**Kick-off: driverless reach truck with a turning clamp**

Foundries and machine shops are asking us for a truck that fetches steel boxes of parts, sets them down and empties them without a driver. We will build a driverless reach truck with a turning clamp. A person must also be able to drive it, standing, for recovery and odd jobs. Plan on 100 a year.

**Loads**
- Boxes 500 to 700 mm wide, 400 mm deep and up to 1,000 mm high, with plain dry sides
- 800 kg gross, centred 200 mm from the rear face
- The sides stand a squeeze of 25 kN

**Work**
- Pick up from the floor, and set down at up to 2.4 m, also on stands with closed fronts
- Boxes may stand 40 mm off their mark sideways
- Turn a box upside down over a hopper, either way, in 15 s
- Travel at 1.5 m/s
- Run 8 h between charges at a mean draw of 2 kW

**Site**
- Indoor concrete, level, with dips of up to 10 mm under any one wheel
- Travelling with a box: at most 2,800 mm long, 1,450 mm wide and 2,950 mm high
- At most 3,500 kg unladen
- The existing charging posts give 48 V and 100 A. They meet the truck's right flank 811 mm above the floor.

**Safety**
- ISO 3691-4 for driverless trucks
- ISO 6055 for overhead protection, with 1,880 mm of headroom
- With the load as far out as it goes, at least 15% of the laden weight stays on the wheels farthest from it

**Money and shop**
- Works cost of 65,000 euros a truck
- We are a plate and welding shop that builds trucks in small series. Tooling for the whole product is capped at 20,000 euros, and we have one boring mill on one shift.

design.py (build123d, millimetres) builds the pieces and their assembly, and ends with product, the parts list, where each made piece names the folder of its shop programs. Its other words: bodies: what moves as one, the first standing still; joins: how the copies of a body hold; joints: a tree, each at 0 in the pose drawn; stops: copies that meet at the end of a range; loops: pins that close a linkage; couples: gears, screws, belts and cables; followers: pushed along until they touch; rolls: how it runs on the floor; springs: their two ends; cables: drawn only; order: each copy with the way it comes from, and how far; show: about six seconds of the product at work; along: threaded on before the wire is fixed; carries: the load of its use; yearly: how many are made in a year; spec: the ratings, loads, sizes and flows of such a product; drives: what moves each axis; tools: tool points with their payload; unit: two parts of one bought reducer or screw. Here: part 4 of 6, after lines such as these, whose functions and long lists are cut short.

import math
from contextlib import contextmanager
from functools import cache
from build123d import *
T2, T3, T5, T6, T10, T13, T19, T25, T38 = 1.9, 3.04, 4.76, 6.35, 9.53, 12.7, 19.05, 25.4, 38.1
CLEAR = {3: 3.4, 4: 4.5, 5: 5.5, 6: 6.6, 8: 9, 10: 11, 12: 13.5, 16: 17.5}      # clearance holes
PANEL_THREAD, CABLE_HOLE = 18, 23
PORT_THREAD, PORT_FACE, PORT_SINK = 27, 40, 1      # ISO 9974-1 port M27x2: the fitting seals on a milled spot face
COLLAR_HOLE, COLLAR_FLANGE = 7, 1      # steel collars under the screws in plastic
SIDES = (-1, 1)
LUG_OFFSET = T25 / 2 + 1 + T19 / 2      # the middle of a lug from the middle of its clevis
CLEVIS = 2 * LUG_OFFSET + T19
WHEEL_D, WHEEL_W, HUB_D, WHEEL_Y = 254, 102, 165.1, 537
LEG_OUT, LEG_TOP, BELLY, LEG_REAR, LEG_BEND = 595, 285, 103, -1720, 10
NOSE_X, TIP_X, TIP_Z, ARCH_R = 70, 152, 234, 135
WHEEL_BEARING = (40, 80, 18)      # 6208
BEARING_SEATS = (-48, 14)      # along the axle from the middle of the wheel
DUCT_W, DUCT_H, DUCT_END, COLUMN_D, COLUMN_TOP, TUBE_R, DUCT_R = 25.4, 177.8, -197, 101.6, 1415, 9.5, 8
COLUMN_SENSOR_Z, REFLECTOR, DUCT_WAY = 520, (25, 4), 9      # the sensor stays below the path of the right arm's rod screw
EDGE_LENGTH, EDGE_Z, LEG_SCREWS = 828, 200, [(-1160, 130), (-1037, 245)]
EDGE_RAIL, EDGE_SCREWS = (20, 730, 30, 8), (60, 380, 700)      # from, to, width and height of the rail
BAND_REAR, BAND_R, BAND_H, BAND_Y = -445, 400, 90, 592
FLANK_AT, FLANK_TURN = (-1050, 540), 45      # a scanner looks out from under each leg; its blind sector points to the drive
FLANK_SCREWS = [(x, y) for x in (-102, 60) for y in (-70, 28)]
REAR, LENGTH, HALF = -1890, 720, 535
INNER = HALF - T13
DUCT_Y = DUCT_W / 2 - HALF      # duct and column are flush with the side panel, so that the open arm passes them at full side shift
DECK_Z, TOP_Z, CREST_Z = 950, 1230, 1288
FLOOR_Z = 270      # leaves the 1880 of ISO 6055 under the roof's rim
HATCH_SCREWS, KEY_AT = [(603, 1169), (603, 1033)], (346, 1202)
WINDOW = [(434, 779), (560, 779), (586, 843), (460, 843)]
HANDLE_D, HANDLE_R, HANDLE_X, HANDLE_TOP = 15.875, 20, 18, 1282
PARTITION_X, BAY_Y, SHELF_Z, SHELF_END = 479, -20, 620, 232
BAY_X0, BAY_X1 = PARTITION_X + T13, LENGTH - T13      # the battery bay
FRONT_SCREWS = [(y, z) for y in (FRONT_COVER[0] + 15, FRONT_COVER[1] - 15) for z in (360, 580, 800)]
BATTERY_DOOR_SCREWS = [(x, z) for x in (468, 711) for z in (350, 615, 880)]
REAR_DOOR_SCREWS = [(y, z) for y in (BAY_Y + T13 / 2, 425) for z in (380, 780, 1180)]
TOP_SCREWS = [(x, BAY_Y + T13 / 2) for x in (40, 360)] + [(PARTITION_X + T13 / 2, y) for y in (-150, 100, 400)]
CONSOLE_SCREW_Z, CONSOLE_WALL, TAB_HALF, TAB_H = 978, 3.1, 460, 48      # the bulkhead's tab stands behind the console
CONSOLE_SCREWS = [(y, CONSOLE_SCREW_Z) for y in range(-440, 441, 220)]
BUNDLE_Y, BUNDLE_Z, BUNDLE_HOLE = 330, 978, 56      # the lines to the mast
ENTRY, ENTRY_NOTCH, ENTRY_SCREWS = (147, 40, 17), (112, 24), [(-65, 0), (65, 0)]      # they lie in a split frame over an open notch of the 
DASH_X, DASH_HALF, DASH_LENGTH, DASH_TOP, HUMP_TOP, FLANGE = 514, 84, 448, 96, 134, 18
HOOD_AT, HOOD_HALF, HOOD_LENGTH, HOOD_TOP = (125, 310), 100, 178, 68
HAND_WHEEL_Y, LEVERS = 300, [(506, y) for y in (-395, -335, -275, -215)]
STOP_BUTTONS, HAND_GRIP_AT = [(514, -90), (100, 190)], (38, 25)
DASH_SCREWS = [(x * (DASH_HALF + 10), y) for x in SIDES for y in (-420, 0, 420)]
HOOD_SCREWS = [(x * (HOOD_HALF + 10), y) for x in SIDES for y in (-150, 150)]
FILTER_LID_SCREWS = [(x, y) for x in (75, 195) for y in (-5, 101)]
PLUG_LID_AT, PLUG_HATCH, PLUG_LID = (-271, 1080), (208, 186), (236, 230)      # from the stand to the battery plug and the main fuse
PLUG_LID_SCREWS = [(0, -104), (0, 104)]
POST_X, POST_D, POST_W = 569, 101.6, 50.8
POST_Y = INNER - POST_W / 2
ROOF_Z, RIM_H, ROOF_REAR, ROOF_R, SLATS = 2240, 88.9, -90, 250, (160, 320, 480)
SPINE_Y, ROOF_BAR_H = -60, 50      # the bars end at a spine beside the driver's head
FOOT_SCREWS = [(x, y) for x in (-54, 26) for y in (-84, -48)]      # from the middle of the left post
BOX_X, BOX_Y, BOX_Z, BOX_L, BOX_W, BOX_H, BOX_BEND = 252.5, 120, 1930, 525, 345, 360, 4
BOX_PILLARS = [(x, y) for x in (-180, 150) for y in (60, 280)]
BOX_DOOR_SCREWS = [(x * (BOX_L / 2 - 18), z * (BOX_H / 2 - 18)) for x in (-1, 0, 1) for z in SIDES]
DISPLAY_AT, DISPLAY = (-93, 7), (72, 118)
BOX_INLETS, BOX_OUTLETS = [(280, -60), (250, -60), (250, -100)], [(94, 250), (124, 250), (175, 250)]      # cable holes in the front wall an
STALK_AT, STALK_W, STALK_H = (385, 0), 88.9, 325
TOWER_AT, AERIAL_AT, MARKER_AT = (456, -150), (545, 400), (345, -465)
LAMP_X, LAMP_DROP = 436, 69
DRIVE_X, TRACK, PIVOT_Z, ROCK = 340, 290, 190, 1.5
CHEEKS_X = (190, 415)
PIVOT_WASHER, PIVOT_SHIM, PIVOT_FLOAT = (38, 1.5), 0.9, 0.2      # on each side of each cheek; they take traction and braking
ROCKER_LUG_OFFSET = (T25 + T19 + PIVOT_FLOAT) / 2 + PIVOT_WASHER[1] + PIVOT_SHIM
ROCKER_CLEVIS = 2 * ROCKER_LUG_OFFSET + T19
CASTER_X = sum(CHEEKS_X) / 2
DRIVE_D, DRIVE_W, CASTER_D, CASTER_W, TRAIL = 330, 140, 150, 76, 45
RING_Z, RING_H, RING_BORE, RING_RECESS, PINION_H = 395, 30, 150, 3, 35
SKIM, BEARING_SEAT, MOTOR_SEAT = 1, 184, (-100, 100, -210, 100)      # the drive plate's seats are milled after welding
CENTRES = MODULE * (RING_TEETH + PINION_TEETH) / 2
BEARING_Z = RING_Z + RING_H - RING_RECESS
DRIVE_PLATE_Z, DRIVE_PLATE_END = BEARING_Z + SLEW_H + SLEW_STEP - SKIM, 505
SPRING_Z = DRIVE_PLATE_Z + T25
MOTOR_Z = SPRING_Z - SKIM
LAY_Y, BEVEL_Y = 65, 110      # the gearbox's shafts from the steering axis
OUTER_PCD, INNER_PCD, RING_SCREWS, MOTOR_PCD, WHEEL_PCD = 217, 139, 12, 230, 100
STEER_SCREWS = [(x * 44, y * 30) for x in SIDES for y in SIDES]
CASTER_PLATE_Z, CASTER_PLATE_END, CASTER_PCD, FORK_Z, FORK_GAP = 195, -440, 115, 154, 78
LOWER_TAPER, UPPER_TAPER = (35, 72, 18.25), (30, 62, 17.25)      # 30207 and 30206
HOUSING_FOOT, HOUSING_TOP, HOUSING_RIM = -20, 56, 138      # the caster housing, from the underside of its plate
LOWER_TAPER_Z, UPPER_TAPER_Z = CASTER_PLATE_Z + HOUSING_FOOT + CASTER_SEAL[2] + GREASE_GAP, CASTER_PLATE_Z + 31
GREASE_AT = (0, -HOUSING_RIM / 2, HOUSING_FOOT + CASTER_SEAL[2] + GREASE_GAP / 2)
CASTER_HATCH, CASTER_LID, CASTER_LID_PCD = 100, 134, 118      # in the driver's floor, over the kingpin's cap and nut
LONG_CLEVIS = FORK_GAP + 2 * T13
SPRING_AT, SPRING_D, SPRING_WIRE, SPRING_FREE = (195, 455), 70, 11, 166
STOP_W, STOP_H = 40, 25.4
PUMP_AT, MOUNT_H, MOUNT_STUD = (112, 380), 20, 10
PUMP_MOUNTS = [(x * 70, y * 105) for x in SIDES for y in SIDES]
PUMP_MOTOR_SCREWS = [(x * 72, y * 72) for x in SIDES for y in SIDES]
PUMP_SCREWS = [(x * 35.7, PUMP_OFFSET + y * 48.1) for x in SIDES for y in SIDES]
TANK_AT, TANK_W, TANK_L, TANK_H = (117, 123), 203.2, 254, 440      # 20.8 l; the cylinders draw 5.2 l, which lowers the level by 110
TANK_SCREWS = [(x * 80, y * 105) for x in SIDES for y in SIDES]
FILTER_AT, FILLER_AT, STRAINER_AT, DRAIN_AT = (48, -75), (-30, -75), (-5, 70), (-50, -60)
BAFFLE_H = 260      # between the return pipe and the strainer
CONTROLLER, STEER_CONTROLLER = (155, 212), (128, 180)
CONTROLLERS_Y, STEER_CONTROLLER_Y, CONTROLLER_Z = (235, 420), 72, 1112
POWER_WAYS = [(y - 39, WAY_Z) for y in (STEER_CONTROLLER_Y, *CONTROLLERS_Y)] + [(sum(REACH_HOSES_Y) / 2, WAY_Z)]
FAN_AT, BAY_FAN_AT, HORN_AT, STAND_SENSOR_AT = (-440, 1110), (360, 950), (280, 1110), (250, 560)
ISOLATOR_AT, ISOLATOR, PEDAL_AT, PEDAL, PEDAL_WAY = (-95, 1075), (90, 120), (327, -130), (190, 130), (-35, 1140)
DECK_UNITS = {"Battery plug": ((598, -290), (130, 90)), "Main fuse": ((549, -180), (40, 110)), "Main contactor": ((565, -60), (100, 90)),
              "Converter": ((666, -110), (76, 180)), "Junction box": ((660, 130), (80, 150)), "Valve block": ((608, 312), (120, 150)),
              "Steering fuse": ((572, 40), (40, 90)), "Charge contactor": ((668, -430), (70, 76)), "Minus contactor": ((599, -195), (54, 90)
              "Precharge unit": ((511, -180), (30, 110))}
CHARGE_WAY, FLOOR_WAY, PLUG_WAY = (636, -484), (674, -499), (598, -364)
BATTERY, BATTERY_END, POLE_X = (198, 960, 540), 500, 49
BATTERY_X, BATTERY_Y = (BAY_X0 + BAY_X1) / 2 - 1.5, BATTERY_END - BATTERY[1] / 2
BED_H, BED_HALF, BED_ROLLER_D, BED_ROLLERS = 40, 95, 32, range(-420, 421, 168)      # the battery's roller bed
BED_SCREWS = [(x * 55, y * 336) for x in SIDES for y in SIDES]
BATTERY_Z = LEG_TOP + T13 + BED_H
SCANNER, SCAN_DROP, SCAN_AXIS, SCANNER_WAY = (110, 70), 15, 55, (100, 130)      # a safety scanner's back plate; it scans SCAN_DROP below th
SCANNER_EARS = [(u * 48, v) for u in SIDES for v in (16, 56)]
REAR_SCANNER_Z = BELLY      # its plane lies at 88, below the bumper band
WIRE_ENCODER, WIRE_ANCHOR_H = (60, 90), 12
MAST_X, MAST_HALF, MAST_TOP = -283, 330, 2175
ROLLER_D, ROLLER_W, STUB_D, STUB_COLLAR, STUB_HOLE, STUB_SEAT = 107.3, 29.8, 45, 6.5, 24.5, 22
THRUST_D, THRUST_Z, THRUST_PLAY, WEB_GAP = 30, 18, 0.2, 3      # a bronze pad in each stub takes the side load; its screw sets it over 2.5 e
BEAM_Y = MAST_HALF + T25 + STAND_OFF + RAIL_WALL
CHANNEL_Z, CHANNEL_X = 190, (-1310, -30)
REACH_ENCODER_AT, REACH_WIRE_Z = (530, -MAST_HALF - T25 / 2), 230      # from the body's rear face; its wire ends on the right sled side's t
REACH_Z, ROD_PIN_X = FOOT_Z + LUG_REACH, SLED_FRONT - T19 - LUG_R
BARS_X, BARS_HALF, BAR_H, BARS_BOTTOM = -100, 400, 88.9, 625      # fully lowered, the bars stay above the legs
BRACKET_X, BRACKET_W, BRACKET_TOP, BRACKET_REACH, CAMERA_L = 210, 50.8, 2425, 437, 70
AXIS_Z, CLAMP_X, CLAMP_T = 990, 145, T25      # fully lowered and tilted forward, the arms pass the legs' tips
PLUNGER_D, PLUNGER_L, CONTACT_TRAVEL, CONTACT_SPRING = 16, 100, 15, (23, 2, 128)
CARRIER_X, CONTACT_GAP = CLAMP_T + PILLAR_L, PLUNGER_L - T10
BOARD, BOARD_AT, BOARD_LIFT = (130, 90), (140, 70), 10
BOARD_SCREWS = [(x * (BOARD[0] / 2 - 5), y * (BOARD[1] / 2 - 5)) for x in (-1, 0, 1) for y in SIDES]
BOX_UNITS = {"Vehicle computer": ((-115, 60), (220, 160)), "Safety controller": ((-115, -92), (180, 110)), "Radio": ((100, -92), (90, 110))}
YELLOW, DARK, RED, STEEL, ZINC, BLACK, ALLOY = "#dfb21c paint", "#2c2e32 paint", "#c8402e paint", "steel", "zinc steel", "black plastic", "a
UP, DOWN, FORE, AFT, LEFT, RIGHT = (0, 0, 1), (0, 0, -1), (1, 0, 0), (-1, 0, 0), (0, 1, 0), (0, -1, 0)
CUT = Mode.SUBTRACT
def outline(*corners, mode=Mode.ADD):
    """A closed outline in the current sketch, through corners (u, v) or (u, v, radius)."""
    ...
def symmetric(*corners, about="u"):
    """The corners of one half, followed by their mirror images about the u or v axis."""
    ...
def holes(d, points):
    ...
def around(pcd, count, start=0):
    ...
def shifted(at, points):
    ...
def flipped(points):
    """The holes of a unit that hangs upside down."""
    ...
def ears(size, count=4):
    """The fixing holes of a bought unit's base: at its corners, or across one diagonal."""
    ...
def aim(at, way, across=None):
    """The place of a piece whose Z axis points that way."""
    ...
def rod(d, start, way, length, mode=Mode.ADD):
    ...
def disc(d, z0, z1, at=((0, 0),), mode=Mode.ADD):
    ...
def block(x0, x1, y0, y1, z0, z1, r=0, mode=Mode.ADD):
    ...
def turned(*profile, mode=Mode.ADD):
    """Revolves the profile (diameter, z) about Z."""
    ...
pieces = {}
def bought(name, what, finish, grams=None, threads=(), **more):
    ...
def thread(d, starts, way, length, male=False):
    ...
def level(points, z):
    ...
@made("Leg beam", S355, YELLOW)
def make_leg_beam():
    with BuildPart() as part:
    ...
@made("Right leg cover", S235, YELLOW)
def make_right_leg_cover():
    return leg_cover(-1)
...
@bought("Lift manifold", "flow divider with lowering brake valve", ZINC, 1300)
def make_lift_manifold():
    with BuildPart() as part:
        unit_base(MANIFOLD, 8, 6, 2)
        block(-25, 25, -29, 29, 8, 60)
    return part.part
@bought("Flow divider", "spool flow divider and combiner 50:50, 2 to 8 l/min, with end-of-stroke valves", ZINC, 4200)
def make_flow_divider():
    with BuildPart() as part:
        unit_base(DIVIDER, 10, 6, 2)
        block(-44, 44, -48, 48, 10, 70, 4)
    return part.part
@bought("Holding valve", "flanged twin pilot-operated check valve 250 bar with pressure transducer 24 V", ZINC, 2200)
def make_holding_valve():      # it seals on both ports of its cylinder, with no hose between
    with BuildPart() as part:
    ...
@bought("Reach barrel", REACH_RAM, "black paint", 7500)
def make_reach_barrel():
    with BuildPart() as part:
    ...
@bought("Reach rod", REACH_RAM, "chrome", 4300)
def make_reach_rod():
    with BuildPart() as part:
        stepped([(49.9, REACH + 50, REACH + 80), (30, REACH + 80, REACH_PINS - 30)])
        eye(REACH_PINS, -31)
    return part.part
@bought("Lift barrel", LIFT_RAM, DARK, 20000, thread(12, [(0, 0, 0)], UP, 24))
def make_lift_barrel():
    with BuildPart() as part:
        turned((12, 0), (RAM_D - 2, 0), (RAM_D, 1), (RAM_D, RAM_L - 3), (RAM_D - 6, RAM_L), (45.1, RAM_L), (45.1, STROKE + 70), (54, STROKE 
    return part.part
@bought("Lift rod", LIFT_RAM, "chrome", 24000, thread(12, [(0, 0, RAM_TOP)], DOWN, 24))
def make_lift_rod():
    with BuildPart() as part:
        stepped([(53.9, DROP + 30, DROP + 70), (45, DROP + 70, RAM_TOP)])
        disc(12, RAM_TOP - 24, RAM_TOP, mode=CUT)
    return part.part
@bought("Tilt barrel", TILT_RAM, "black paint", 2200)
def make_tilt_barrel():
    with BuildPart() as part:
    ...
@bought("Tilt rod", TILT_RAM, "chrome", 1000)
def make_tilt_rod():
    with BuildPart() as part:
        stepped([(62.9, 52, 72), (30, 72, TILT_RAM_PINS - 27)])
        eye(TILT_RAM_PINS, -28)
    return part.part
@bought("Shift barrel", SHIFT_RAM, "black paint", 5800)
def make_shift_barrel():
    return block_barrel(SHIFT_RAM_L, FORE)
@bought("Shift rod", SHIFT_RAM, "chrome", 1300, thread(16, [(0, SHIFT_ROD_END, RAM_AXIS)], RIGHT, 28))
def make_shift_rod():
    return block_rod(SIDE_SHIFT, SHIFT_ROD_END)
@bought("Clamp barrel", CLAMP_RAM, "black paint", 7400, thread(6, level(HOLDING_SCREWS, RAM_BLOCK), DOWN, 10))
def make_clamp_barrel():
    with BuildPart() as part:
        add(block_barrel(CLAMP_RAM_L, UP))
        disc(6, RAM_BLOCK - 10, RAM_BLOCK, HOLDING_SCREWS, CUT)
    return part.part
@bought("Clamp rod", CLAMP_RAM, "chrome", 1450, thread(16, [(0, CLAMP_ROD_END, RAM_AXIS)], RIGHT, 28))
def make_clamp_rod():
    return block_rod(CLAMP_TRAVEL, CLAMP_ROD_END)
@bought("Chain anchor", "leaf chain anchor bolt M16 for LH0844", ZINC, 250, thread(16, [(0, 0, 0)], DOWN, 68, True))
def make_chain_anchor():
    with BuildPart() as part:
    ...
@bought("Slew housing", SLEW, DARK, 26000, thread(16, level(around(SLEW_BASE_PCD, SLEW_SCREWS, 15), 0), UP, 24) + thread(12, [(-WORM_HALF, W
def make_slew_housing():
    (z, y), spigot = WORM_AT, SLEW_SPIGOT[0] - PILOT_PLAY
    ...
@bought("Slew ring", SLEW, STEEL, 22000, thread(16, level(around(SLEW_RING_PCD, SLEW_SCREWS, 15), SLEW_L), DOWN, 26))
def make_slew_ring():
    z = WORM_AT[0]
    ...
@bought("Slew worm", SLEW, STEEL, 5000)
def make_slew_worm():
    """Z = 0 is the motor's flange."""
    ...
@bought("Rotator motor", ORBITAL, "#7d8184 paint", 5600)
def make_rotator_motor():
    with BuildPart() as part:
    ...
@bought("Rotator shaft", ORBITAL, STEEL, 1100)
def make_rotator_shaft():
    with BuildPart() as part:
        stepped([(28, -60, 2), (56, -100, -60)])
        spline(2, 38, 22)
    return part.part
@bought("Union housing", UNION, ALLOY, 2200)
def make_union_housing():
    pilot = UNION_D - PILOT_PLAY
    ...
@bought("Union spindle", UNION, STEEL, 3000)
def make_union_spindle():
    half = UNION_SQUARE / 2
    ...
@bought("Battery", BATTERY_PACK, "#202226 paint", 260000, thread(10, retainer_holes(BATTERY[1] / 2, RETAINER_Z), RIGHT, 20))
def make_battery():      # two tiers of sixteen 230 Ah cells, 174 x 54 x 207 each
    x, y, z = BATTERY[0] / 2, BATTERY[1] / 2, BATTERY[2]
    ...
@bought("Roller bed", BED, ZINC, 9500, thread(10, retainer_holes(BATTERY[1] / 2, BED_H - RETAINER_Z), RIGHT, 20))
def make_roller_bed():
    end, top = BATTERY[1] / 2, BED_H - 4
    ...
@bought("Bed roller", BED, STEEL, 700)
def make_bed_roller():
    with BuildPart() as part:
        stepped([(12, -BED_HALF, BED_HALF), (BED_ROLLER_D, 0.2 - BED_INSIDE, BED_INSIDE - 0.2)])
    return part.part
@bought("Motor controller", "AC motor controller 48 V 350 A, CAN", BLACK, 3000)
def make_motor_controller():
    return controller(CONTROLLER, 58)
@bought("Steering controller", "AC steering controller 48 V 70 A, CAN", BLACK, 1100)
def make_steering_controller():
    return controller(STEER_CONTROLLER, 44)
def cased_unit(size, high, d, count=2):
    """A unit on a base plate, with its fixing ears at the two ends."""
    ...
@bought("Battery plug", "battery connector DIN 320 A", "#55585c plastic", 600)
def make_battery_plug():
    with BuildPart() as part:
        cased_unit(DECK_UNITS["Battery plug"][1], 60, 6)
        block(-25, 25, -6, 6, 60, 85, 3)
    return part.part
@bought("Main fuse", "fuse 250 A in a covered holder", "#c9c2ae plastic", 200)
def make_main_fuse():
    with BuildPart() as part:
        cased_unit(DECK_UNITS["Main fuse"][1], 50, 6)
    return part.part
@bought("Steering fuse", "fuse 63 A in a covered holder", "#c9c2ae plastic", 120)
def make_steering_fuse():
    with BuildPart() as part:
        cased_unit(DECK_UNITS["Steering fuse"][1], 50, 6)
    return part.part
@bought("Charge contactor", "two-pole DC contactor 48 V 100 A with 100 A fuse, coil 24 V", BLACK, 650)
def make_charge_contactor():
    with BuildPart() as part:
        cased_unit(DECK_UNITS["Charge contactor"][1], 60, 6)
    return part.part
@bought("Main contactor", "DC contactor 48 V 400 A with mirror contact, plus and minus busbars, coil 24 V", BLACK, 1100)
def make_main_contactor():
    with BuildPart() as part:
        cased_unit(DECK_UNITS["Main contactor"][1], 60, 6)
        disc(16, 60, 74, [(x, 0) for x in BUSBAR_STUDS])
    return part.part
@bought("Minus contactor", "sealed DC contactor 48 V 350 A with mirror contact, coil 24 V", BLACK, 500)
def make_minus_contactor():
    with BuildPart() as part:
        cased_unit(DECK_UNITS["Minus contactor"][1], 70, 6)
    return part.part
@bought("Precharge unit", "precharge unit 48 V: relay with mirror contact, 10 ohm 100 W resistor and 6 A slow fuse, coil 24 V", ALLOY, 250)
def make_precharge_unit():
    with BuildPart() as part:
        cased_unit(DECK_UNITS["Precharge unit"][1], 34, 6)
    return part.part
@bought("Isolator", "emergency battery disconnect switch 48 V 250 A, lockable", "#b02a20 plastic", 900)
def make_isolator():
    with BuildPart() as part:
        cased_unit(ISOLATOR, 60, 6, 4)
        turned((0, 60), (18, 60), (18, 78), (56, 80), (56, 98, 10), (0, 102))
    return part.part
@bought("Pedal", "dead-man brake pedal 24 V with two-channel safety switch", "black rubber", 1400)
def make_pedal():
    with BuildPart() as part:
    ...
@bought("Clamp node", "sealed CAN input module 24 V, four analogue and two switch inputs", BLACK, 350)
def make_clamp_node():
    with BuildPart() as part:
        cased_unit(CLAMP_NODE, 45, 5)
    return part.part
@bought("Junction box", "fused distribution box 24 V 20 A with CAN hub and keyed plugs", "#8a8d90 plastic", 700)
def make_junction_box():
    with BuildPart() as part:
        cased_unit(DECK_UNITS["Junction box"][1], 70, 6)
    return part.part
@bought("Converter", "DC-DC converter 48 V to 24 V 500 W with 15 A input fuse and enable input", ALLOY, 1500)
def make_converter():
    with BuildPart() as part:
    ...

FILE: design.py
@bought("Vehicle computer", "fanless vehicle computer 24 V 40 W, CAN and Ethernet", ALLOY, 2200)
def make_vehicle_computer():
    with BuildPart() as part:
        cased_unit(BOX_UNITS["Vehicle computer"][1], 70, 4)
        for x in range(-96, 97, 16):
            block(x - 4, x + 4, -70, 70, 56, 70, mode=CUT)
    return part.part


@bought("Safety controller", "two-channel safety controller 24 V 12 W with three encoder inputs, safe speed monitoring and relay outputs", "yellow plastic", 700)
def make_safety_controller():
    with BuildPart() as part:
        cased_unit(BOX_UNITS["Safety controller"][1], 100, 4)
    return part.part


@bought("Radio", "industrial WLAN client 24 V 6 W", "#55585c plastic", 400)
def make_radio():
    with BuildPart() as part:
        cased_unit(BOX_UNITS["Radio"][1], 45, 4)
    return part.part


@bought("Board standoff", "brass standoff M3x10 male-female", "brass", 2, thread(3, [(0, 0, 0)], DOWN, 4.5, True) + thread(3, [(0, 0, BOARD_LIFT)], DOWN, 7))
def make_board_standoff():
    with BuildPart() as part:
        spline(0, BOARD_LIFT, 5.5)
        disc(3, -4.5, 0)
        disc(3, BOARD_LIFT - 7, BOARD_LIFT, mode=CUT)
    return part.part


@bought("Display", "touch display 5 inch 24 V 5 W", "#bcd6f0 plastic", 350, thread(4, level(DISPLAY_SCREWS, 0), DOWN, 9))
def make_display():
    x, y = DISPLAY[0] / 2, DISPLAY[1] / 2
    with BuildPart() as part:
        block(-x - 17, x + 17, -y - 4, y + 4, -32, 0, 4)
        block(0.5 - x, x - 0.5, 0.5 - y, y - 0.5, 0, T2 + 1, 3)
        disc(4, -9, 0, DISPLAY_SCREWS, CUT)
    return part.part


@bought("Fan", "fan 92 mm 24 V 4 W with guard", BLACK, 150)
def make_fan():
    with BuildPart() as part:
        block(-46, 46, -46, 46, 0, 25, 5)
        disc(86, 0, 25, mode=CUT)
        disc(36, 0, 25)
        with Locations((0, 0, 12.5)):
            with PolarLocations(30, 9):
                Box(29, 2, 22, rotation=(35, 0, 0))
        for d in range(20, 85, 16):      # guard
            turned((d - 3, 25), (d, 25), (d, 26.5), (d - 3, 26.5))
        with Locations((0, 0, 25.75)):
            with PolarLocations(0, 2):
                Box(92, 2, 1.5)
        disc(CLEAR[4], 0, 25, FAN_SCREWS, CUT)
    return part.part


@bought("Horn", "disc horn 24 V 30 W", "#55585c paint", 300, thread(8, [(0, 0, 0)], DOWN, 12, True))
def make_horn():
    with BuildPart() as part:
        turned((0, -12), (8, -12), (8, 0), (40, 0), (50, 18), (90, 22), (90, 32), (30, 38), (0, 38))
    return part.part


@bought("Charging contacts", "charging contact plate 48 V 100 A", "#5a3a26 plastic", 400)
def make_charging_contacts():
    with BuildPart() as part:
        with BuildSketch(Plane.XZ.shift_origin((-CHARGE_SCREWS[0][0], 0, -CHARGE_SCREWS[0][1]))):
            outline(*[(*p, 8) for p in WINDOW])
            offset(amount=-1)
            holes(CLEAR[5], CHARGE_SCREWS)
        extrude(amount=8)
    return part.part


def wire_encoder(size):
    with BuildPart() as part:
        cased_unit(size, 62, 5)
    return part.part


@bought("Wire encoder", "draw-wire encoder 2 m, 24 V, CAN", ALLOY, 550)
def make_wire_encoder():
    return wire_encoder(WIRE_ENCODER)


@bought("Reach encoder", "two-channel draw-wire safety encoder 1.25 m, 24 V, with CAN", "yellow plastic", 650)
def make_reach_encoder():
    return wire_encoder(WIRE_ENCODER)


@bought("Wire anchor", "swivel end fitting for a measuring wire, stud M5x8", STEEL, 5, thread(5, [(0, 0, 0)], DOWN, 8, True))
def make_wire_anchor():
    with BuildPart() as part:
        turned((0, -8), (4.2, -8), (5, -7.6), (5, WIRE_ANCHOR_H), (0, WIRE_ANCHOR_H))
        spline(0, 5, 8)
    return part.part


@bought("Shift encoder", "draw-wire encoder 250 mm, 24 V, CAN", "#74777a paint", 350)
def make_shift_encoder():
    with BuildPart() as part:
        unit_base((50, 56), 4, 5, 2)
        block(-11, 11, -36, 36, 4, 20, 3)
        block(-11, 28, -36, 12, 20, 92, 3)
        block(-11, 11, 12, 36, 20, 92, 3)
    return part.part


PANEL_STEM = thread(PANEL_THREAD, [(0, 0, 0)], DOWN, 12, True)


def panel_part(*profile):
    """A switch, lamp or aerial with an M18x1 stem."""
    with BuildPart() as part:
        turned((0, -12), (PANEL_THREAD, -12), (PANEL_THREAD, 0), *profile)
    return part.part


@bought("Stop button", "emergency stop button, two NC contacts, M18x1", "red plastic", 110, PANEL_STEM)
def make_stop_button():
    return panel_part((22, 0), (22, 112), (44, 116), (44, 130, 8), (0, 134))


@bought("Lever", "proportional mini joystick 24 V, CAN, M18x1", BLACK, 140, PANEL_STEM)
def make_lever():
    return panel_part((22, 0), (22, 108), (12, 122), (12, 146), (26, 154, 6), (28, 178, 9), (0, 180))


@bought("Hand grip", "tapered fixed handle 26x72, stud M8", BLACK, 55, thread(8, [(0, 0, 0)], DOWN, 12, True))
def make_hand_grip():
    with BuildPart() as part:
        turned((0, -12), (8, -12), (8, 0), (18, 0), (16, 12), (27, 60, 20), (22, 72, 6), (0, 72))
    return part.part


@bought("Key switch", "key switch: off, manual, driverless, M18x1", "#4a4030 plastic", 60, PANEL_STEM)
def make_key_switch():
    with BuildPart() as part:
        add(panel_part((30, 0), (30, 8), (24, 12), (0, 12)))
        block(-12, 12, -1.5, 1.5, 12, 38)
    return part.part


@bought("Aerial", "WLAN aerial, M18x1", BLACK, 70, PANEL_STEM)
def make_aerial():
    return panel_part((28, 0), (26, 30), (14, 40), (10, 105, 4), (0, 106))


@bought("Marker lamp", "white marker lamp 24 V 2 W, M18x1", "white plastic", 60, PANEL_STEM)
def make_marker_lamp():
    return panel_part((40, 0), (38, 34, 14), (0, 36))


TOWER = "signal tower 24 V 6 W with buzzer, M18x1"


@bought("Tower base", TOWER, "#3d4c50 plastic", 250, PANEL_STEM)
def make_tower_base():
    return panel_part((56, 0), (56, 10), (26, 16), (26, 80), (62, 92), (62, 110), (0, 110))


@bought("Tower green lamp", TOWER, "#2cf08c plastic", 90)
def make_tower_green_lamp():
    with BuildPart() as part:
        disc(62, 110, 170)
    return part.part


@bought("Tower top", TOWER, "#4c6a66 plastic", 200)
def make_tower_top():
    with BuildPart() as part:
        turned((0, 170), (62, 170), (62, 226), (58, 228), (62, 230), (62, 296, 8), (0, 300))
    return part.part


SENSOR_STEM = 14
SENSOR_THREAD = thread(PANEL_THREAD, [(0, 0, 0)], DOWN, SENSOR_STEM, True)


def light_sensor():
    with BuildPart() as part:
        disc(PANEL_THREAD, -SENSOR_STEM, 5)
        spline(0, 4, 24)
    return part.part


@bought("Proximity sensor", "photoelectric proximity sensor 24 V, range set up to 450 mm, M18x1, with lead", "nickel", 40, SENSOR_THREAD)
def make_proximity_sensor():      # sees a person on the stand
    return light_sensor()


@bought("Reach sensor", "polarised retro-reflective sensor 24 V, M18x1, with lead", "nickel", 40, SENSOR_THREAD)
def make_reach_sensor():      # answers only to its reflector; an arm in the beam reads as "not at full reach"
    return light_sensor()


@bought("Reflector", "self-adhesive prismatic reflector 25", "red plastic", 3)
def make_reflector():      # on the right outer rail
    with BuildPart() as part:
        disc(REFLECTOR[0], 0, REFLECTOR[1])
    return part.part


LOAD_SWITCH = "limit switch 24 V with sprung long-stroke plunger, M18x1, with M12 plug"
TAPPET_FOOT = 40


@bought("Load sensor", LOAD_SWITCH, BLACK, 100, thread(PANEL_THREAD, [(0, 0, 0)], DOWN, 22, True))
def make_load_sensor():
    with BuildPart() as part:
        disc(PANEL_THREAD, -22, CONTACT_GAP - CONTACT_TRAVEL - 4)
        spline(0, 4, 24)
        stepped([(12.1, TAPPET_FOOT - CONTACT_TRAVEL - 1, TAPPET_FOOT + 7), (8.1, TAPPET_FOOT, CONTACT_GAP)], mode=CUT)
    return part.part


@bought("Load sensor tappet", LOAD_SWITCH, STEEL, 20)
def make_load_sensor_tappet():
    with BuildPart() as part:
        stepped([(12, TAPPET_FOOT, TAPPET_FOOT + 6), (8, TAPPET_FOOT + 6, CONTACT_GAP)])
    return part.part


@bought("Plunger", "shoulder screw 16x100, thread M12x12", "blackened steel", 200, thread(12, [(0, 0, -PLUNGER_L)], DOWN, 12, True))
def make_plunger():
    with BuildPart() as part:
        turned((0, -PLUNGER_L - 12), (11, -PLUNGER_L - 12), (12, -PLUNGER_L - 11.5), (12, -PLUNGER_L), (PLUNGER_D, -PLUNGER_L), (PLUNGER_D, 0), (24, 0), (24, 11), (0, 11))
        spline(5, 11, 8, CUT)
    return part.part


HAND_WHEEL = "steer-by-wire hand wheel with sensor 24 V, M18x1"


@bought("Hand wheel sensor", HAND_WHEEL, BLACK, 400, PANEL_STEM)
def make_hand_wheel_sensor():
    return panel_part((22, 0), (22, 140), (14, 140), (14, 160), (20, 160), (20, 166), (0, 166))


@bought("Hand wheel", HAND_WHEEL, "#3a3e3c plastic", 700)
def make_hand_wheel():
    with BuildPart() as part:
        turned((14.2, 140.2), (150, 140.2, 8), (182, 160, 12), (186, 198, 9), (150, 198, 8), (140, 176, 6), (0, 176), (0, 166.2), (20.2, 166.2), (20.2, 159.8), (14.2, 159.8))
    return part.part


@bought("Blue lamp", "blue LED warning lamp 24 V 10 W", "#2c8cff plastic", 400, thread(6, level(LAMP_SCREWS, 0), UP, 12))
def make_blue_lamp():
    with BuildPart() as part:
        block(-80, 80, -30, 30, 0, 44, 26)
        fillet(part.edges().group_by(Axis.Z)[-1], 14)
        disc(6, 0, 12, LAMP_SCREWS, CUT)
    return part.part


NAVIGATION = "navigation laser scanner 360 degrees, 24 V 36 W"


@bought("Scanner body", NAVIGATION, "#4f9cc0 paint", 1900, thread(6, level(SCANNER_SCREWS, 0), UP, 14))
def make_scanner_body():
    with BuildPart() as part:
        block(-60, 60, -64, 64, 0, 140, 12)
        disc(6, 0, 14, SCANNER_SCREWS, CUT)
    return part.part


@bought("Scanner head", NAVIGATION, "#2a3a44 plastic", 500)
def make_scanner_head():
    with BuildPart() as part:
        turned((0, 140), (100, 140), (92, 176), (80, 182), (0, 182))
    return part.part


@bought("Radome", "WLAN panel antenna", "#d8e4e0 plastic", 300)
def make_radome():
    with BuildPart() as part:
        cased_unit(RADOME, 48, 5)
        fillet(part.edges().group_by(Axis.Z)[-1], 3.5)
    return part.part


@bought("Safety scanner", "safety laser scanner 275 degrees, 3 m field, 24 V 7 W", BLACK, 700)
def make_safety_scanner():      # it hangs head down
    width, high = SCANNER
    with BuildPart() as part:
        block(-width / 2, width / 2, 0, high, 0, 4, 4)
        block(-40, 40, 0, high, 4, SCAN_AXIS)
        rod(80, (0, 0, SCAN_AXIS), LEFT, high)
        with Locations(aim((0, 0, SCAN_AXIS), RIGHT)):
            Cone(36, 30, 2 * SCAN_DROP, align=(Align.CENTER, Align.CENTER, Align.MIN))
        disc(CLEAR[6], 0, 4, SCANNER_EARS, CUT)
    return part.part


@bought("Load camera", "3D load camera 24 V 8 W with inclinometer and spigot mount", "#34363a paint", 450, thread(5, [(x, 0, BRACKET_W / 2 - T5 - 0.2) for x in CAMERA_SCREWS], DOWN, 12))
def make_load_camera():
    half = BRACKET_W / 2 - T5 - 0.2
    with BuildPart() as part:
        with BuildSketch(Plane.YZ):
            RectangleRounded(2 * half, 2 * half, 6)
        extrude(amount=-45)
        block(0, CAMERA_L, -32, 32, -32, 38, 6)
        disc(26, -36, -32, [(CAMERA_L / 2, 0)])
        disc(5, half - 12, half, [(x, 0) for x in CAMERA_SCREWS], CUT)
    return part.part


@bought("Bumper switch", "bumper band end holder with two-channel safety switch", "#8a2f24 paint", 500, thread(6, level(BAND_SCREWS, BAND_Y - T2 - HALF), DOWN, 12))
def make_bumper_switch():
    high = BAND_Y - T2 - HALF
    with BuildPart() as part:
        block(-44, 44, -38, 38, 0, high, 4)
        disc(CLEAR[6], 0, high, SWITCH_SCREWS, CUT)
        disc(13, 10, high, SWITCH_SCREWS, CUT)
        disc(6, high - 12, high, BAND_SCREWS, CUT)
    return part.part


def edge_rail(mode=Mode.ADD):
    """The rail's ribs catch behind the lips of the rubber profile."""
    start, end, width, high = EDGE_RAIL
    with BuildSketch(Plane.YZ.offset(start)) as section:
        outline(*symmetric((width / 2, 0), (width / 2, high / 2), (width / 2 + 0.6, high / 2), (width / 2 - 0.6, high), about="v"))
    extrude(section.sketch, end - start, mode=mode)


@bought("Edge rail", "aluminium clip rail 30x8 for a safety edge", ALLOY, 450)
def make_edge_rail():
    with BuildPart() as part:
        edge_rail()
        disc(CLEAR[6], 0, EDGE_RAIL[3], [(x, 0) for x in EDGE_SCREWS], CUT)
    return part.part


@bought("Safety edge", "pressure-sensitive safety edge of EPDM, 830 long", "#5c4c44 rubber", 1250, material="rubber")
def make_safety_edge():
    with BuildPart() as part:
        with BuildSketch(Plane.YZ):
            outline((-25, 0), (25, 0), (25, 52, 22), (-25, 52, 22))
        extrude(amount=EDGE_LENGTH)
        with BuildSketch(Plane.XZ):
            outline((0, 0), (EDGE_LENGTH, 0), (EDGE_LENGTH, 14, 10), (EDGE_LENGTH - 90, 54, 60), (0, 54))
        extrude(amount=30, both=True, mode=Mode.INTERSECT)
        edge_rail(CUT)
        block(*EDGE_RAIL[:2], -8, 8, 0, 16, mode=CUT)
    return part.part


# ======== Putting it together: each call places copies, and notes their body, their joins and their step of the order
places, bodies, joins, order = {}, {"chassis": []}, [], []
bench = {"body": "chassis", "steps": order}
BODY, MAST, BARS, CLAMP = Pos(REAR, 0, 0), Pos(MAST_X, 0, 0), Pos(BARS_X, 0, 0), Pos(CLAMP_X, 0, AXIS_Z)
DRIVE, CASTER, BOX = BODY * Pos(DRIVE_X, TRACK, 0), BODY * Pos(CASTER_X, -TRACK, 0), BODY * Pos(BOX_X, BOX_Y, BOX_Z)
OVER, ROUND = Rot(180, 0, 0), Rot(0, 0, 180)
HAND = {-1: "right", 1: "left"}


def across(side):
    return (0, side, 0)


def axis_of(place, sign=1):
    return tuple(round(sign * c, 6) + 0.0 for c in place.z_axis.direction)


def step(names, come, travel):
    """come is the way the copies come from, or a list of moves from their place outward."""
    bench["steps"].append({"put": names, **({"path": come} if isinstance(come, list) else {"from": come, "travel": travel})})


def copy(piece, place, body=None):
    places.setdefault(piece, []).append(place)
    name = f"{piece}-{len(places[piece])}"
    bodies.setdefault(body or bench["body"], []).append(name)
    return name


def put(piece, place, come=UP, travel=60, body=None, **joined):
    name = copy(piece, place, body)
    step([name], come, travel)
    joins.extend([name, other, how] for how, others in joined.items() for other in ([others] if isinstance(others, str) else others))
    return name


def put_unit(parts, come=UP, travel=60):
    """The parts (piece, place, body) of one bought unit."""
    names = [copy(*part) for part in parts]
    step(names, come, travel)
    return names

def screws(d, length, frame, points, z=0, button=False, body=None, path=None):
    """Screws whose heads bear at z in the frame, driven along its -Z. All but those of covers are set with medium threadlocker."""
    piece = f"{'Button screw' if button else 'Screw'} M{d}x{length}"
    pieces[piece] = {"bought": f"{'ISO7380' if button else 'ISO4762'} M{d}x{length}", "finish": "blackened steel" if d > 6 else ZINC}
    step([copy(piece, frame * Pos(*p, z), body) for p in points], path or axis_of(frame), length + 5)


def mount(piece, frame, d, length, points, z, travel=60, **more):
    name = put(piece, frame, axis_of(frame), travel)
    screws(d, length, frame, points, z, **more)
    return name


def fasten_cover(frame, points, path=None):
    """A plastic cover's screws bear on steel collars."""
    step([copy("Collar", frame * Pos(*p)) for p in points], path or axis_of(frame), 8)
    screws(5, 10, frame, points, CONSOLE_WALL + COLLAR_FLANGE, button=True, path=path)


def grommets(plate, frame, points, piece="Grommet"):
    for p in points:
        put(piece, frame * Pos(*p), axis_of(frame), 18, press=plate)


@contextmanager
def group(name, come, travel=100):
    """What is built aside, then fitted as one."""
    outer, bench["steps"] = bench["steps"], []
    yield
    outer.append({"group": name, "steps": bench["steps"]})
    bench["steps"] = outer
    step(["@" + name], come, travel)


@contextmanager
def on(body):
    outer, bench["body"] = bench["body"], body
    yield
    bench["body"] = outer


def pin(at, way, piece="Clevis pin", grip=CLEVIS, then=()):
    """A headed pin through a clevis about that point, from that side, and its circlip."""
    frame = aim(at, way) * Pos(0, 0, grip / 2)
    name = put(piece, frame, [tuple(c * (grip + 7) for c in way), *then] if then else way, grip + 7)
    put("Pin circlip", frame * Pos(0, 0, -grip - 1.75), axis_of(frame, -1), 10, snap=name)


def point(frame, *at):
    return tuple(round(c, 4) for c in (frame * Pos(*at)).position)


def weld_stubs(plate, spots, side):
    return [(put("Roller stub", frame, across(side), weld=plate), frame) for frame in (aim(point(MAST, *p), across(side)) for p in spots)]


def fit_rollers(stubs):
    for stub, frame in stubs:
        put("Mast roller", frame * Pos(0, 0, STUB_COLLAR), axis_of(frame), 40, press=stub)
        put("Roller circlip", frame * Pos(0, 0, STUB_COLLAR + STUB_SEAT + 0.1), axis_of(frame), 15, snap=stub)
        put("Thrust screw", frame * Pos(0, 0, THRUST_Z - 30) * OVER, axis_of(frame, -1), 50)
        put("Thrust pad", frame * Pos(0, 0, THRUST_Z), axis_of(frame), 25)


def weld_frame():
    """MIG fillet welds; the frame is painted afterwards."""
    floor = put("Battery floor", BODY * Pos(BAY_X0, 0, LEG_TOP))
    partition = put("Partition", BODY * Pos(PARTITION_X, 0, 0), AFT, weld=floor)
    for s in SIDES:
        put("Reach lug", Pos(REACH_BASE[0], s * LUG_OFFSET, REACH_Z), DOWN, weld=floor)
    beams = {s: put("Leg beam", Pos(0, s * (BEAM_Y + T38 / 2), 0), DOWN, weld=floor) for s in SIDES}
    put("Battery stop", BODY * Pos(BATTERY_X, BATTERY_Y - BATTERY[1] / 2 - 1, LEG_TOP + T13), weld=floor)
    deck = put("Deck", BODY * Pos(BAY_X0, 0, DECK_Z), FORE, weld=partition)      # its seams lie underneath, clear of the guard's feet
    bulkhead = put("Bulkhead", BODY * Pos(BAY_X1, 0, 0), UP, 760, weld=[floor, deck, *beams.values()])
    for s in SIDES:
        put("Reach channel", aim((sum(CHANNEL_X) / 2, s * BEAM_Y, CHANNEL_Z), FORE, (0, 0, s)), across(-s), weld=beams[s])
        put("Load axle", aim((0, s * (BEAM_Y + T38), WHEEL_D / 2), across(s)), across(s), weld=beams[s])
    sides = {s: put(f"{HAND[s].title()} side panel", BODY * Pos(0, s * HALF, 0), across(s), 160, weld=[partition, floor, *[bulkhead, deck] * (s > 0)]) for s in SIDES}
    put("Side cover", BODY * Pos(0, -HALF, 0), RIGHT, weld=[partition, floor, bulkhead, deck])
    skirt = put("Skirt", BODY, AFT, weld=sides.values())
    step_plate = put("Floor", BODY * Pos(0, 0, FLOOR_Z), UP, 1000, weld=[skirt, partition, sides[-1]])
    for x in CHEEKS_X:
        for s in SIDES:
            put("Rocker lug", BODY * Pos(x + s * ROCKER_LUG_OFFSET, 0, PIVOT_Z), DOWN, 220, weld=step_plate)
    put("Rocker stop", BODY * Pos(CASTER_X, CASTER_PLATE_END, FLOOR_Z - T13 - STOP_H), DOWN, 220, weld=step_plate)
    rise = DRIVE_PLATE_END * math.sin(math.radians(ROCK)) + (SPRING_Z - PIVOT_Z) * math.cos(math.radians(ROCK))
    put("Rocker stop", BODY * Pos(SHELF_END + 20, INNER - STOP_W, PIVOT_Z + rise + 0.02), UP, 820, weld=sides[1])
    wall = put("Bay wall", BODY * Pos(0, BAY_Y + T13 / 2, 0), UP, 1000, weld=[step_plate, partition])
    shelf = put("Pump shelf", BODY * Pos(0, 0, SHELF_Z), UP, 700, weld=[wall, sides[1]])
    put("Spring seat", BODY * Pos(*SPRING_AT, SHELF_Z - T13), DOWN, 520, weld=shelf)
    covers = {}
    for s in SIDES:
        covers[s] = put(f"{HAND[s].title()} leg cover", Pos(0, s * LEG_OUT, 0), across(s), 160, weld=[beams[s], sides[s]])
        put("Leg sole", Pos(0, s * (LEG_OUT - T6), BELLY + T6 / 2) * (OVER if s < 0 else Pos()), DOWN, weld=[covers[s], beams[s]])
        put("Leg end", Pos(LEG_REAR + T6 / 2, s * (LEG_OUT - T6), BELLY) * (ROUND if s < 0 else Pos()), AFT, weld=[covers[s], sides[s]])
        put("Leg nose", Pos(NOSE_X, s * (LEG_OUT - T6 + BEAM_Y + T38) / 2, LEG_TOP) * Rot(0, NOSE_SLOPE, 0), UP, weld=[beams[s], covers[s]])
    put("Grab handle", BODY * Pos(HANDLE_X, T13 / 2 - HALF + 1, TOP_Z), weld=sides[-1])
    duct = put("Duct", Pos(DUCT_END - T5, DUCT_Y, LEG_TOP + DUCT_H / 2), RIGHT, 150, weld=[covers[-1], bulkhead])
    column = put("Column", COLUMN, weld=duct)
    put("Duct cap", aim((DUCT_END - T5, DUCT_Y, LEG_TOP + DUCT_H / 2), FORE), FORE, press=duct)
    put("Column cap", COLUMN * Pos(0, 0, COLUMN_L), press=column)
    grommets(deck, BODY * Pos(0, 0, DECK_Z), [CHARGE_WAY])
    for plate, z in ((deck, DECK_Z), (floor, LEG_TOP + T13)):
        grommets(plate, BODY * Pos(0, 0, z), [FLOOR_WAY], "Slot grommet")
    grommets(partition, BODY * aim((BAY_X0, 0, 0), FORE), [*POWER_WAYS, ISOLATOR_AT], "Slot grommet")
    grommets(skirt, BODY * aim((0, *SCANNER_WAY), AFT), [(0, 0)])


def fit_load_wheels():
    for s in SIDES:
        wheel, frame = f"{HAND[s]} load wheel", aim((0, s * WHEEL_Y, WHEEL_D / 2), across(s))
        with group(wheel, across(s), 140):
            hub = put("Load wheel hub", frame, body=wheel)
            put("Load tyre", frame, across(s), 110, wheel, press=hub)
            for seat, way in zip(BEARING_SEATS, (-s, s)):
                if way == s:
                    put("Wheel spacer", frame * Pos(0, 0, BEARING_SEATS[0] + WHEEL_BEARING[2]), across(s), 90)
                _, outer = put_unit([("Wheel bearing inner", frame * Pos(0, 0, seat)), ("Wheel bearing outer", frame * Pos(0, 0, seat), wheel)], across(way))
                joins.append([outer, hub, "press"])
        end = BEARING_SEATS[1] + WHEEL_BEARING[2]
        mount("Axle washer", frame * Pos(0, 0, end), 12, 30, [(0, 0)], T6)
        with on(wheel):
            mount("Hub cap", frame * Pos(0, 0, CAP_Z), 6, 12, CAP_HOLES, 4, button=True)


def fit_tank():
    tank = BODY * Pos(*TANK_AT, SHELF_Z + T13)
    with group("tank", UP, 680):
        base = put("Tank base", tank)
        put("Tank baffle", tank * Pos(0, 0, T19), weld=base)
        shell = put("Tank shell", tank * Pos(0, 0, T19), UP, BAFFLE_H + 20, weld=base)
        put("Tank lid", tank * Pos(0, 0, T19 + TANK_H), weld=shell)
        lid = BODY * Pos(*TANK_AT, LID_Z)
        mount("Oil filter", lid * Pos(*FILTER_AT), 6, 16, FILTER_SCREWS, 8, TANK_H)
        put("Filler cap", lid * Pos(*FILLER_AT), UP, 130)
    screws(8, 20, tank * OVER, TANK_SCREWS, T13)
    put("Suction elbow", tank * Pos(*STRAINER_AT, PORT_SINK), DOWN, 90)
    put("Drain plug", tank * Pos(*DRAIN_AT, PORT_SINK), DOWN, 40)


def fit_caster():
    plate = CASTER * Pos(0, 0, CASTER_PLATE_Z)
    housing = put("Caster housing", plate, DOWN, 140)
    screws(10, 40, plate * OVER, around(CASTER_PCD, 4, 45), -HOUSING_FOOT, button=True)
    put("Grease nipple", plate * aim(GREASE_AT, RIGHT), RIGHT, 20)
    lower, upper = CASTER * Pos(0, 0, LOWER_TAPER_Z), CASTER * Pos(0, 0, UPPER_TAPER_Z)
    with on("caster"):
        with group("caster fork", DOWN, 160):
            crown = put("Fork crown", CASTER * Pos(0, 0, FORK_Z))
            kingpin = put("Kingpin", CASTER * Pos(0, 0, FORK_Z + T13), weld=crown)
            for s in SIDES:
                put("Fork cheek", CASTER * Pos(-TRAIL, s * (FORK_GAP + T13) / 2, CASTER_D / 2), DOWN, weld=crown)
            put("Caster seal", plate * Pos(0, 0, HOUSING_FOOT), UP, 100, "rocker", press=housing)
            cone, cup = put_unit([("Lower cone", lower), ("Lower cup", lower, "rocker")], UP, 90)
            put("Caster wheel", aim(CASTER_AXLE, LEFT), DOWN, 140, "caster wheel")
            pin(CASTER_AXLE, RIGHT, "Long pin", LONG_CLEVIS)
        _, top_cup = put_unit([("Upper cone", upper), ("Upper cup", upper, "rocker")])
        joins.extend([[cone, kingpin, "press"], [cup, housing, "press"], [top_cup, housing, "press"]])
        put("Kingpin nut", upper * Pos(0, 0, UPPER_TAPER[2]))
    put("Grease cap", plate * Pos(0, 0, HOUSING_TOP), UP, 30, press=housing)


def fit_drive():
    axle, motor = point(DRIVE, 0, 0, AXLE_Z), DRIVE * Pos(0, 0, MOTOR_Z)
    with on("steering"), group("drive unit", DOWN, 340):
        put_unit([("Gearbox case", DRIVE), ("Gearbox input", DRIVE, "rotor"), ("Gearbox lay shaft", DRIVE * Pos(0, LAY_Y, 0), "lay shaft"),
                  ("Gearbox bevel shaft", DRIVE * Pos(0, BEVEL_Y, 0), "bevel shaft"), ("Gearbox output", aim(axle, LEFT), "drive wheel")])
        put("Ring gear", DRIVE * Pos(0, 0, RING_Z))
        bearing = DRIVE * Pos(0, 0, BEARING_Z)
        put_unit([("Steering bearing outer", bearing), ("Steering bearing inner", bearing, "rocker")])
        screws(8, 60, bearing, around(OUTER_PCD, RING_SCREWS, 15), SLEW_HEADS)
        with on("drive wheel"):
            mount("Drive wheel", aim(axle, RIGHT), 12, 30, around(WHEEL_PCD, 5), 14, 200)
    screws(8, 45, motor, around(INNER_PCD, RING_SCREWS))
    put_unit([("Traction stator", motor), ("Traction end shield", motor), ("Traction rotor", motor, "rotor")], UP, 100)
    screws(12, 40, motor, around(MOTOR_PCD, 4, 45), 18)
    brake = motor * Pos(0, 0, SHIELD_TOP)
    put_unit([("Brake", brake), ("Brake disc", brake, "rotor")], UP, 90)
    screws(8, 80, brake, around(BRAKE_PCD, 3), BRAKE_H)
    mount("Wheel encoder", brake * Pos(0, 0, BRAKE_H), 4, 12, around(ENCODER_PCD, 2), 4)
    gearmotor = motor * Pos(0, -CENTRES, 0)
    shaft = gearmotor * Rot(0, 0, -90)
    with on("pinion"), group("steering gearmotor", UP, 440):
        put_unit([("Steering motor", gearmotor, "rocker"), ("Steering shaft", shaft)])
        put("Steering pinion", shaft * Pos(0, 0, PINION_Z - MOTOR_Z), DOWN)
        mount("Pinion washer", shaft * Pos(0, 0, PINION_Z - MOTOR_Z) * OVER, 10, 25, [(0, 0)], 2.5)
    screws(8, 30, gearmotor, STEER_SCREWS, 12)


def fit_rear_axle():
    with on("rocker"), group("rear axle", DOWN, 820):
        plate = put("Drive plate", DRIVE * Pos(0, 0, DRIVE_PLATE_Z))
        cheeks = [put("Rocker cheek", BODY * Pos(x, 0, PIVOT_Z), DOWN, weld=plate) for x in CHEEKS_X]
        put("Caster plate", CASTER * Pos(0, 0, CASTER_PLATE_Z), UP, 100, weld=cheeks)
        put("Spring seat", BODY * Pos(*SPRING_AT, SPRING_Z), weld=plate)
        for cheek, x, way in zip(cheeks, CHEEKS_X, (AFT, FORE)):
            put("Bush", aim(point(BODY, x, 0, PIVOT_Z), way), way, press=cheek)
        put("Centring ring", DRIVE * Pos(0, 0, DRIVE_PLATE_Z + SKIM), DOWN, 30, press=plate)
        fit_caster()
        fit_drive()
        put("Axle spring", BODY * Pos(*SPRING_AT, SPRING_Z))
    for x in CHEEKS_X:
        for way in (AFT, FORE):
            cheek = BODY * aim((x, 0, PIVOT_Z), way) * Pos(0, 0, T25 / 2)
            put("Pivot washer", cheek, DOWN, 80, "rocker")
            put("Pivot shim", cheek * Pos(0, 0, PIVOT_WASHER[1] + PIVOT_FLOAT / 2), DOWN, 80)
        pin(point(BODY, x, 0, PIVOT_Z), AFT, "Rocker pin", ROCKER_CLEVIS)
    mount("Caster lid", CASTER * Pos(0, 0, FLOOR_Z), 5, 10, around(CASTER_LID_PCD, 3), T3, button=True)


def fit_motor_bay():
    for y in CONTROLLERS_Y:
        mount("Motor controller", aim(point(BODY, PARTITION_X, y, CONTROLLER_Z), AFT, RIGHT), 6, 20, ears(CONTROLLER), 10, path=[(-120, 0, 0), (0, 0, 300)])
    mount("Steering controller", aim(point(BODY, PARTITION_X, STEER_CONTROLLER_Y, CONTROLLER_Z), AFT, RIGHT), 6, 20, ears(STEER_CONTROLLER), 10, path=[(-120, 0, 0), (0, 0, 300)])
    mount("Fan", aim(point(BODY, PARTITION_X, *FAN_AT), AFT, RIGHT), 4, 35, FAN_SCREWS, 25)
    mount("Fan", BODY * aim((BAY_FAN_AT[0], BAY_Y, BAY_FAN_AT[1]), RIGHT), 4, 35, FAN_SCREWS, 25)
    put("Proximity sensor", BODY * aim((STAND_SENSOR_AT[0], BAY_Y, STAND_SENSOR_AT[1]), RIGHT), RIGHT, 40)
    mount("Isolator", BODY * aim((PARTITION_X, *ISOLATOR_AT), AFT, RIGHT), 6, 16, ears(ISOLATOR), 4)
    mount("Pedal", BODY * Pos(*PEDAL_AT, FLOOR_Z), 6, 16, ears(PEDAL), 4)
    put("Horn", aim(point(BODY, HORN_AT[0], BAY_Y + T13, HORN_AT[1]), LEFT), LEFT, 30)
    pump = BODY * Pos(*PUMP_AT, SHELF_Z + T13 + MOUNT_H)
    for p in PUMP_MOUNTS:
        put("Rubber mount", pump * Pos(*p, -MOUNT_H), UP, 680)
    with group("pump", UP, 780):
        put("Pump bracket", pump)
        put("Gear pump", pump, DOWN)
        screws(8, 30, pump * OVER, flipped(PUMP_SCREWS), 18)
        put_unit([("Pump motor", pump * Pos(0, 0, T13)), ("Pump end shield", pump * Pos(0, 0, T13))])
        screws(8, 25, pump, PUMP_MOTOR_SCREWS, T13 + 14)
    screws(8, 20, pump, PUMP_MOUNTS, T13)
    for name, (at, size) in DECK_UNITS.items():
        thick = 10 if name == "Valve block" else 4
        mount(name, BODY * Pos(*at, DECK_Z), 6, 25 if thick > 4 else 16, ears(size, 2), thick, 360)
    mount("Reach encoder", BODY * Pos(*REACH_ENCODER_AT, LEG_TOP) * OVER, 5, 12, ears(WIRE_ENCODER, 2), 4, 200)
    bed = BODY * Pos(BATTERY_X, BATTERY_Y, BATTERY_Z - BED_H)
    put_unit([("Roller bed", bed), *[("Bed roller", aim(at, FORE), name) for name, at in BATTERY_ROLLERS.items()]], LEFT, 1100)
    screws(8, 16, bed, BED_SCREWS, 5, path=[(0, 0, 100), (0, 1000, 0)])
    put("Battery", bed * Pos(0, 0, BED_H), LEFT, 1100)
    mount("Retaining bar", BODY * aim((BATTERY_X, BATTERY_END, BATTERY_Z), LEFT), 10, 25, RETAINER_SCREWS, T10)
    put("Charging contacts", BODY * Pos(CHARGE_SCREWS[0][0], -INNER, CHARGE_SCREWS[0][1]), RIGHT)
    screws(5, 20, BODY * aim((0, -INNER, 0), RIGHT), CHARGE_SCREWS, 8, button=True)


def build_guard():
    foot_z, roof = DECK_Z + T25, BODY * Pos(0, 0, ROOF_Z)
    with group("overhead guard", UP, 400):
        beam = put("Guard beam", roof * Pos(POST_X + (POST_D - POST_W) / 2, 0, -RIM_H / 2))
        posts = [put("Guard post", BODY * Pos(POST_X, s * POST_Y, foot_z) * (ROUND if s > 0 else Pos()), across(s), weld=beam) for s in SIDES]
        for s, post in zip(SIDES, posts):
            put("Post foot", BODY * Pos(POST_X, s * POST_Y, DECK_Z + T25 / 2) * (OVER if s < 0 else Pos()), DOWN, weld=post)
        rim = put("Roof rim", roof, AFT, weld=posts)
        spine = put("Roof spine", roof * Pos(0, SPINE_Y, 0), weld=[rim, beam])
        bars = [put("Roof bar", roof * Pos(x, 0, 0), weld=[rim, spine]) for x in SLATS]
        plate = put("Roof plate", roof, weld=[rim, beam, spine, *bars])
        stalk = put("Scanner stalk", roof * Pos(*STALK_AT, T6), weld=plate)
        put("Scanner seat", roof * Pos(*STALK_AT, T6 + STALK_H), weld=stalk)
        grommets(posts[1], BODY * aim((POST_X, POST_Y - POST_W / 2, 0), RIGHT), POST_WAYS)
    for s in SIDES:
        screws(12, 40, BODY * Pos(POST_X, s * POST_Y, foot_z), [(x, s * y) for x, y in FOOT_SCREWS], path=[(0, 0, 350), (-700, 0, 0)])


def fit_covers():
    top = BODY * Pos(0, 0, TOP_Z)
    put("Top plate", top, [(0, 0, 70), (-700, 0, 0)])
    screws(6, 16, top, TOP_SCREWS, T6, button=True)
    top = top * Pos(0, 0, T6)
    put("Dash", top * Pos(DASH_X, 0, 0), UP, 200)
    fasten_cover(top * Pos(DASH_X, 0, 0), DASH_SCREWS)
    put("Arm rest", top * Pos(*HOOD_AT), UP, 200)
    fasten_cover(top * Pos(*HOOD_AT), HOOD_SCREWS, [(0, 0, 150), (-400, 0, 0)])
    mount("Filter lid", top, 5, 8, FILTER_LID_SCREWS, T3, button=True)
    put("Hand grip", top * Pos(*HAND_GRIP_AT))
    for at in LEVERS:
        put("Lever", top * Pos(*at), UP, 160)
    for at in STOP_BUTTONS:
        put("Stop button", top * Pos(*at), UP, 160)
    put_unit([("Hand wheel sensor", top * Pos(DASH_X + 6, HAND_WHEEL_Y, 0)), ("Hand wheel", top * Pos(DASH_X + 6, HAND_WHEEL_Y, 0), "hand wheel")], UP, 170)
    front = BODY * aim((LENGTH, 0, 0), FORE)
    mount("Hose entry", front * Pos(BUNDLE_Y, BUNDLE_Z), 5, 25, ENTRY_SCREWS, ENTRY[2], button=True)
    put("Console", BODY * Pos(LENGTH, 0, DECK_Z), FORE, 130)
    fasten_cover(front, CONSOLE_SCREWS)
    lid = BODY * aim((PARTITION_X, *PLUG_LID_AT), AFT, RIGHT)
    put("Plug lid", lid, AFT)
    for p in PLUG_LID_SCREWS:
        put("Thumb screw", lid * Pos(*p, T3), AFT, 20)
    put("Front cover", BODY * Pos(LENGTH, 0, 0), FORE)
    screws(6, 12, front, FRONT_SCREWS, T3, button=True)
    near = BODY * aim((0, -HALF, 0), RIGHT)
    put("Side hatch", BODY * Pos(POST_X, -HALF, DECK_Z), RIGHT)
    screws(6, 20, near, HATCH_SCREWS, button=True)
    put("Key switch", near * Pos(*KEY_AT), RIGHT)
    put("Battery door", BODY * Pos(BAY_X0, HALF, 0), LEFT)
    screws(6, 12, BODY * aim((0, HALF, 0), LEFT), flipped(BATTERY_DOOR_SCREWS), T3, button=True)
    put("Rear door", BODY, AFT)
    screws(6, 12, BODY * aim((0, 0, 0), AFT), flipped(REAR_DOOR_SCREWS), T3, button=True)
    mount("Safety scanner", BODY * aim((0, 0, REAR_SCANNER_Z), AFT, RIGHT), 6, 16, SCANNER_EARS, 4)
    for s in SIDES:
        mount("Bumper switch", BODY * aim((SWITCH_X, s * HALF, SWITCH_Z), across(s)), 6, 20, SWITCH_SCREWS, 10)
        edge = aim((LEG_REAR + 5, s * LEG_OUT, EDGE_Z), across(s))
        put("Safety edge", edge, across(s), snap=mount("Edge rail", edge, 6, 16, [(x, 0) for x in EDGE_SCREWS], EDGE_RAIL[3], button=True))
        screws(6, 8, aim((0, s * LEG_OUT, 0), across(s)), LEG_SCREWS if s < 0 else flipped(LEG_SCREWS), button=True)
    put("Bumper band", BODY * Pos(0, 0, SWITCH_Z), AFT, 200)
    for s in SIDES:
        screws(6, 12, BODY * aim((SWITCH_X, s * BAND_Y, SWITCH_Z), across(s)), BAND_SCREWS, button=True)
    put("Reach sensor", COLUMN * aim((0, DUCT_W / 2, COLUMN_SENSOR_Z - LEG_TOP - DUCT_H), LEFT), LEFT, 40)


def fit_flank_scanners():
    ahead, out = math.cos(math.radians(FLANK_TURN)), math.sin(math.radians(FLANK_TURN))
    for s in SIDES:
        axis = Pos(FLANK_AT[0], s * FLANK_AT[1], BELLY)
        back = axis * aim((0, 0, 0), (ahead, s * out, 0), (-s * out, ahead, 0)) * Pos(0, 0, -SCAN_AXIS)
        with group(f"{HAND[s]} flank scanner", DOWN, 90):
            put("Scanner bracket", back, weld=put("Scanner tray", axis * Pos(0, 0, -T6 / 2) * (OVER if s < 0 else Pos())))
            put("Safety scanner", back, UP, 110)
            screws(6, 10, back, SCANNER_EARS, 4)
        screws(6, 12, axis * OVER, FLANK_SCREWS if s < 0 else flipped(FLANK_SCREWS), T6, button=True)


def fit_control_box():
    back, lid, roof = BOX * aim((0, BOX_W - T5, 0), RIGHT), BOX * Pos(0, 0, BOX_H / 2), BODY * Pos(0, 0, ROOF_Z + T6)
    with group("control box", [(0, 0, -100), (-700, 0, 0)]):
        shell = put("Box shell", BOX)
        walls = [put("Box back", BOX * Pos(0, BOX_W, 0), LEFT, weld=shell), put("Box frame", BOX, RIGHT, weld=shell)]
        grommets(put("Box top", lid, weld=[shell, *walls]), lid, BOX_OUTLETS)
        grommets(shell, BOX * aim((BOX_L / 2, 0, 0), FORE), BOX_INLETS)
        for p in BOX_PILLARS:
            put("Pillar", lid * Pos(*p))
            screws(10, 20, lid * Pos(*p) * OVER, [(0, 0)], T5, path=[(0, 0, -60), (0, -BOX_W, 0)])
        for name, (at, size) in BOX_UNITS.items():
            mount(name, back * Pos(*at), 4, 8, ears(size, 2), 4, 360)
        for p in shifted(BOARD_AT, BOARD_SCREWS):
            put("Board standoff", back * Pos(*p), RIGHT, 360)
        mount("Interface board", back * Pos(*BOARD_AT, BOARD_LIFT), 3, 6, BOARD_SCREWS, 1.6, 360)
        door = BOX * aim((0, 0, 0), RIGHT)
        with group("box door", RIGHT):
            put("Box door", BOX)
            put("Display", door * Pos(*DISPLAY_AT), LEFT)
            screws(4, 8, door * Pos(*DISPLAY_AT), DISPLAY_SCREWS, T2, button=True)
        screws(5, 8, door, BOX_DOOR_SCREWS, T2, button=True)
    screws(10, 25, roof * Pos(BOX_X, BOX_Y, 0), BOX_PILLARS, button=True)
    seat = roof * Pos(*STALK_AT, STALK_H + T6)
    put_unit([("Scanner body", seat), ("Scanner head", seat)])
    screws(6, 16, seat * OVER, SCANNER_SCREWS, T6)
    mount("Radome", roof * aim((STALK_AT[0] + STALK_W / 2, STALK_AT[1], 195), FORE), 5, 10, ears(RADOME, 2), 4, button=True)
    put_unit([(name, roof * Pos(*TOWER_AT)) for name in ("Tower base", "Tower green lamp", "Tower top")])
    put("Aerial", roof * Pos(*AERIAL_AT))
    put("Marker lamp", roof * Pos(*MARKER_AT))
    lamp = BODY * aim((LAMP_X, 5 - INNER, ROOF_Z - LAMP_DROP), RIGHT)
    put("Blue lamp", lamp, RIGHT)
    screws(6, 20, lamp * OVER, LAMP_SCREWS, T10, path=[(0, 60, 0), (0, 0, -100), (-700, 0, 0)])


def rails(piece, half, z):
    return {s: (piece, MAST * Pos(0, s * half, z) * (ROUND if s > 0 else Pos())) for s in SIDES}
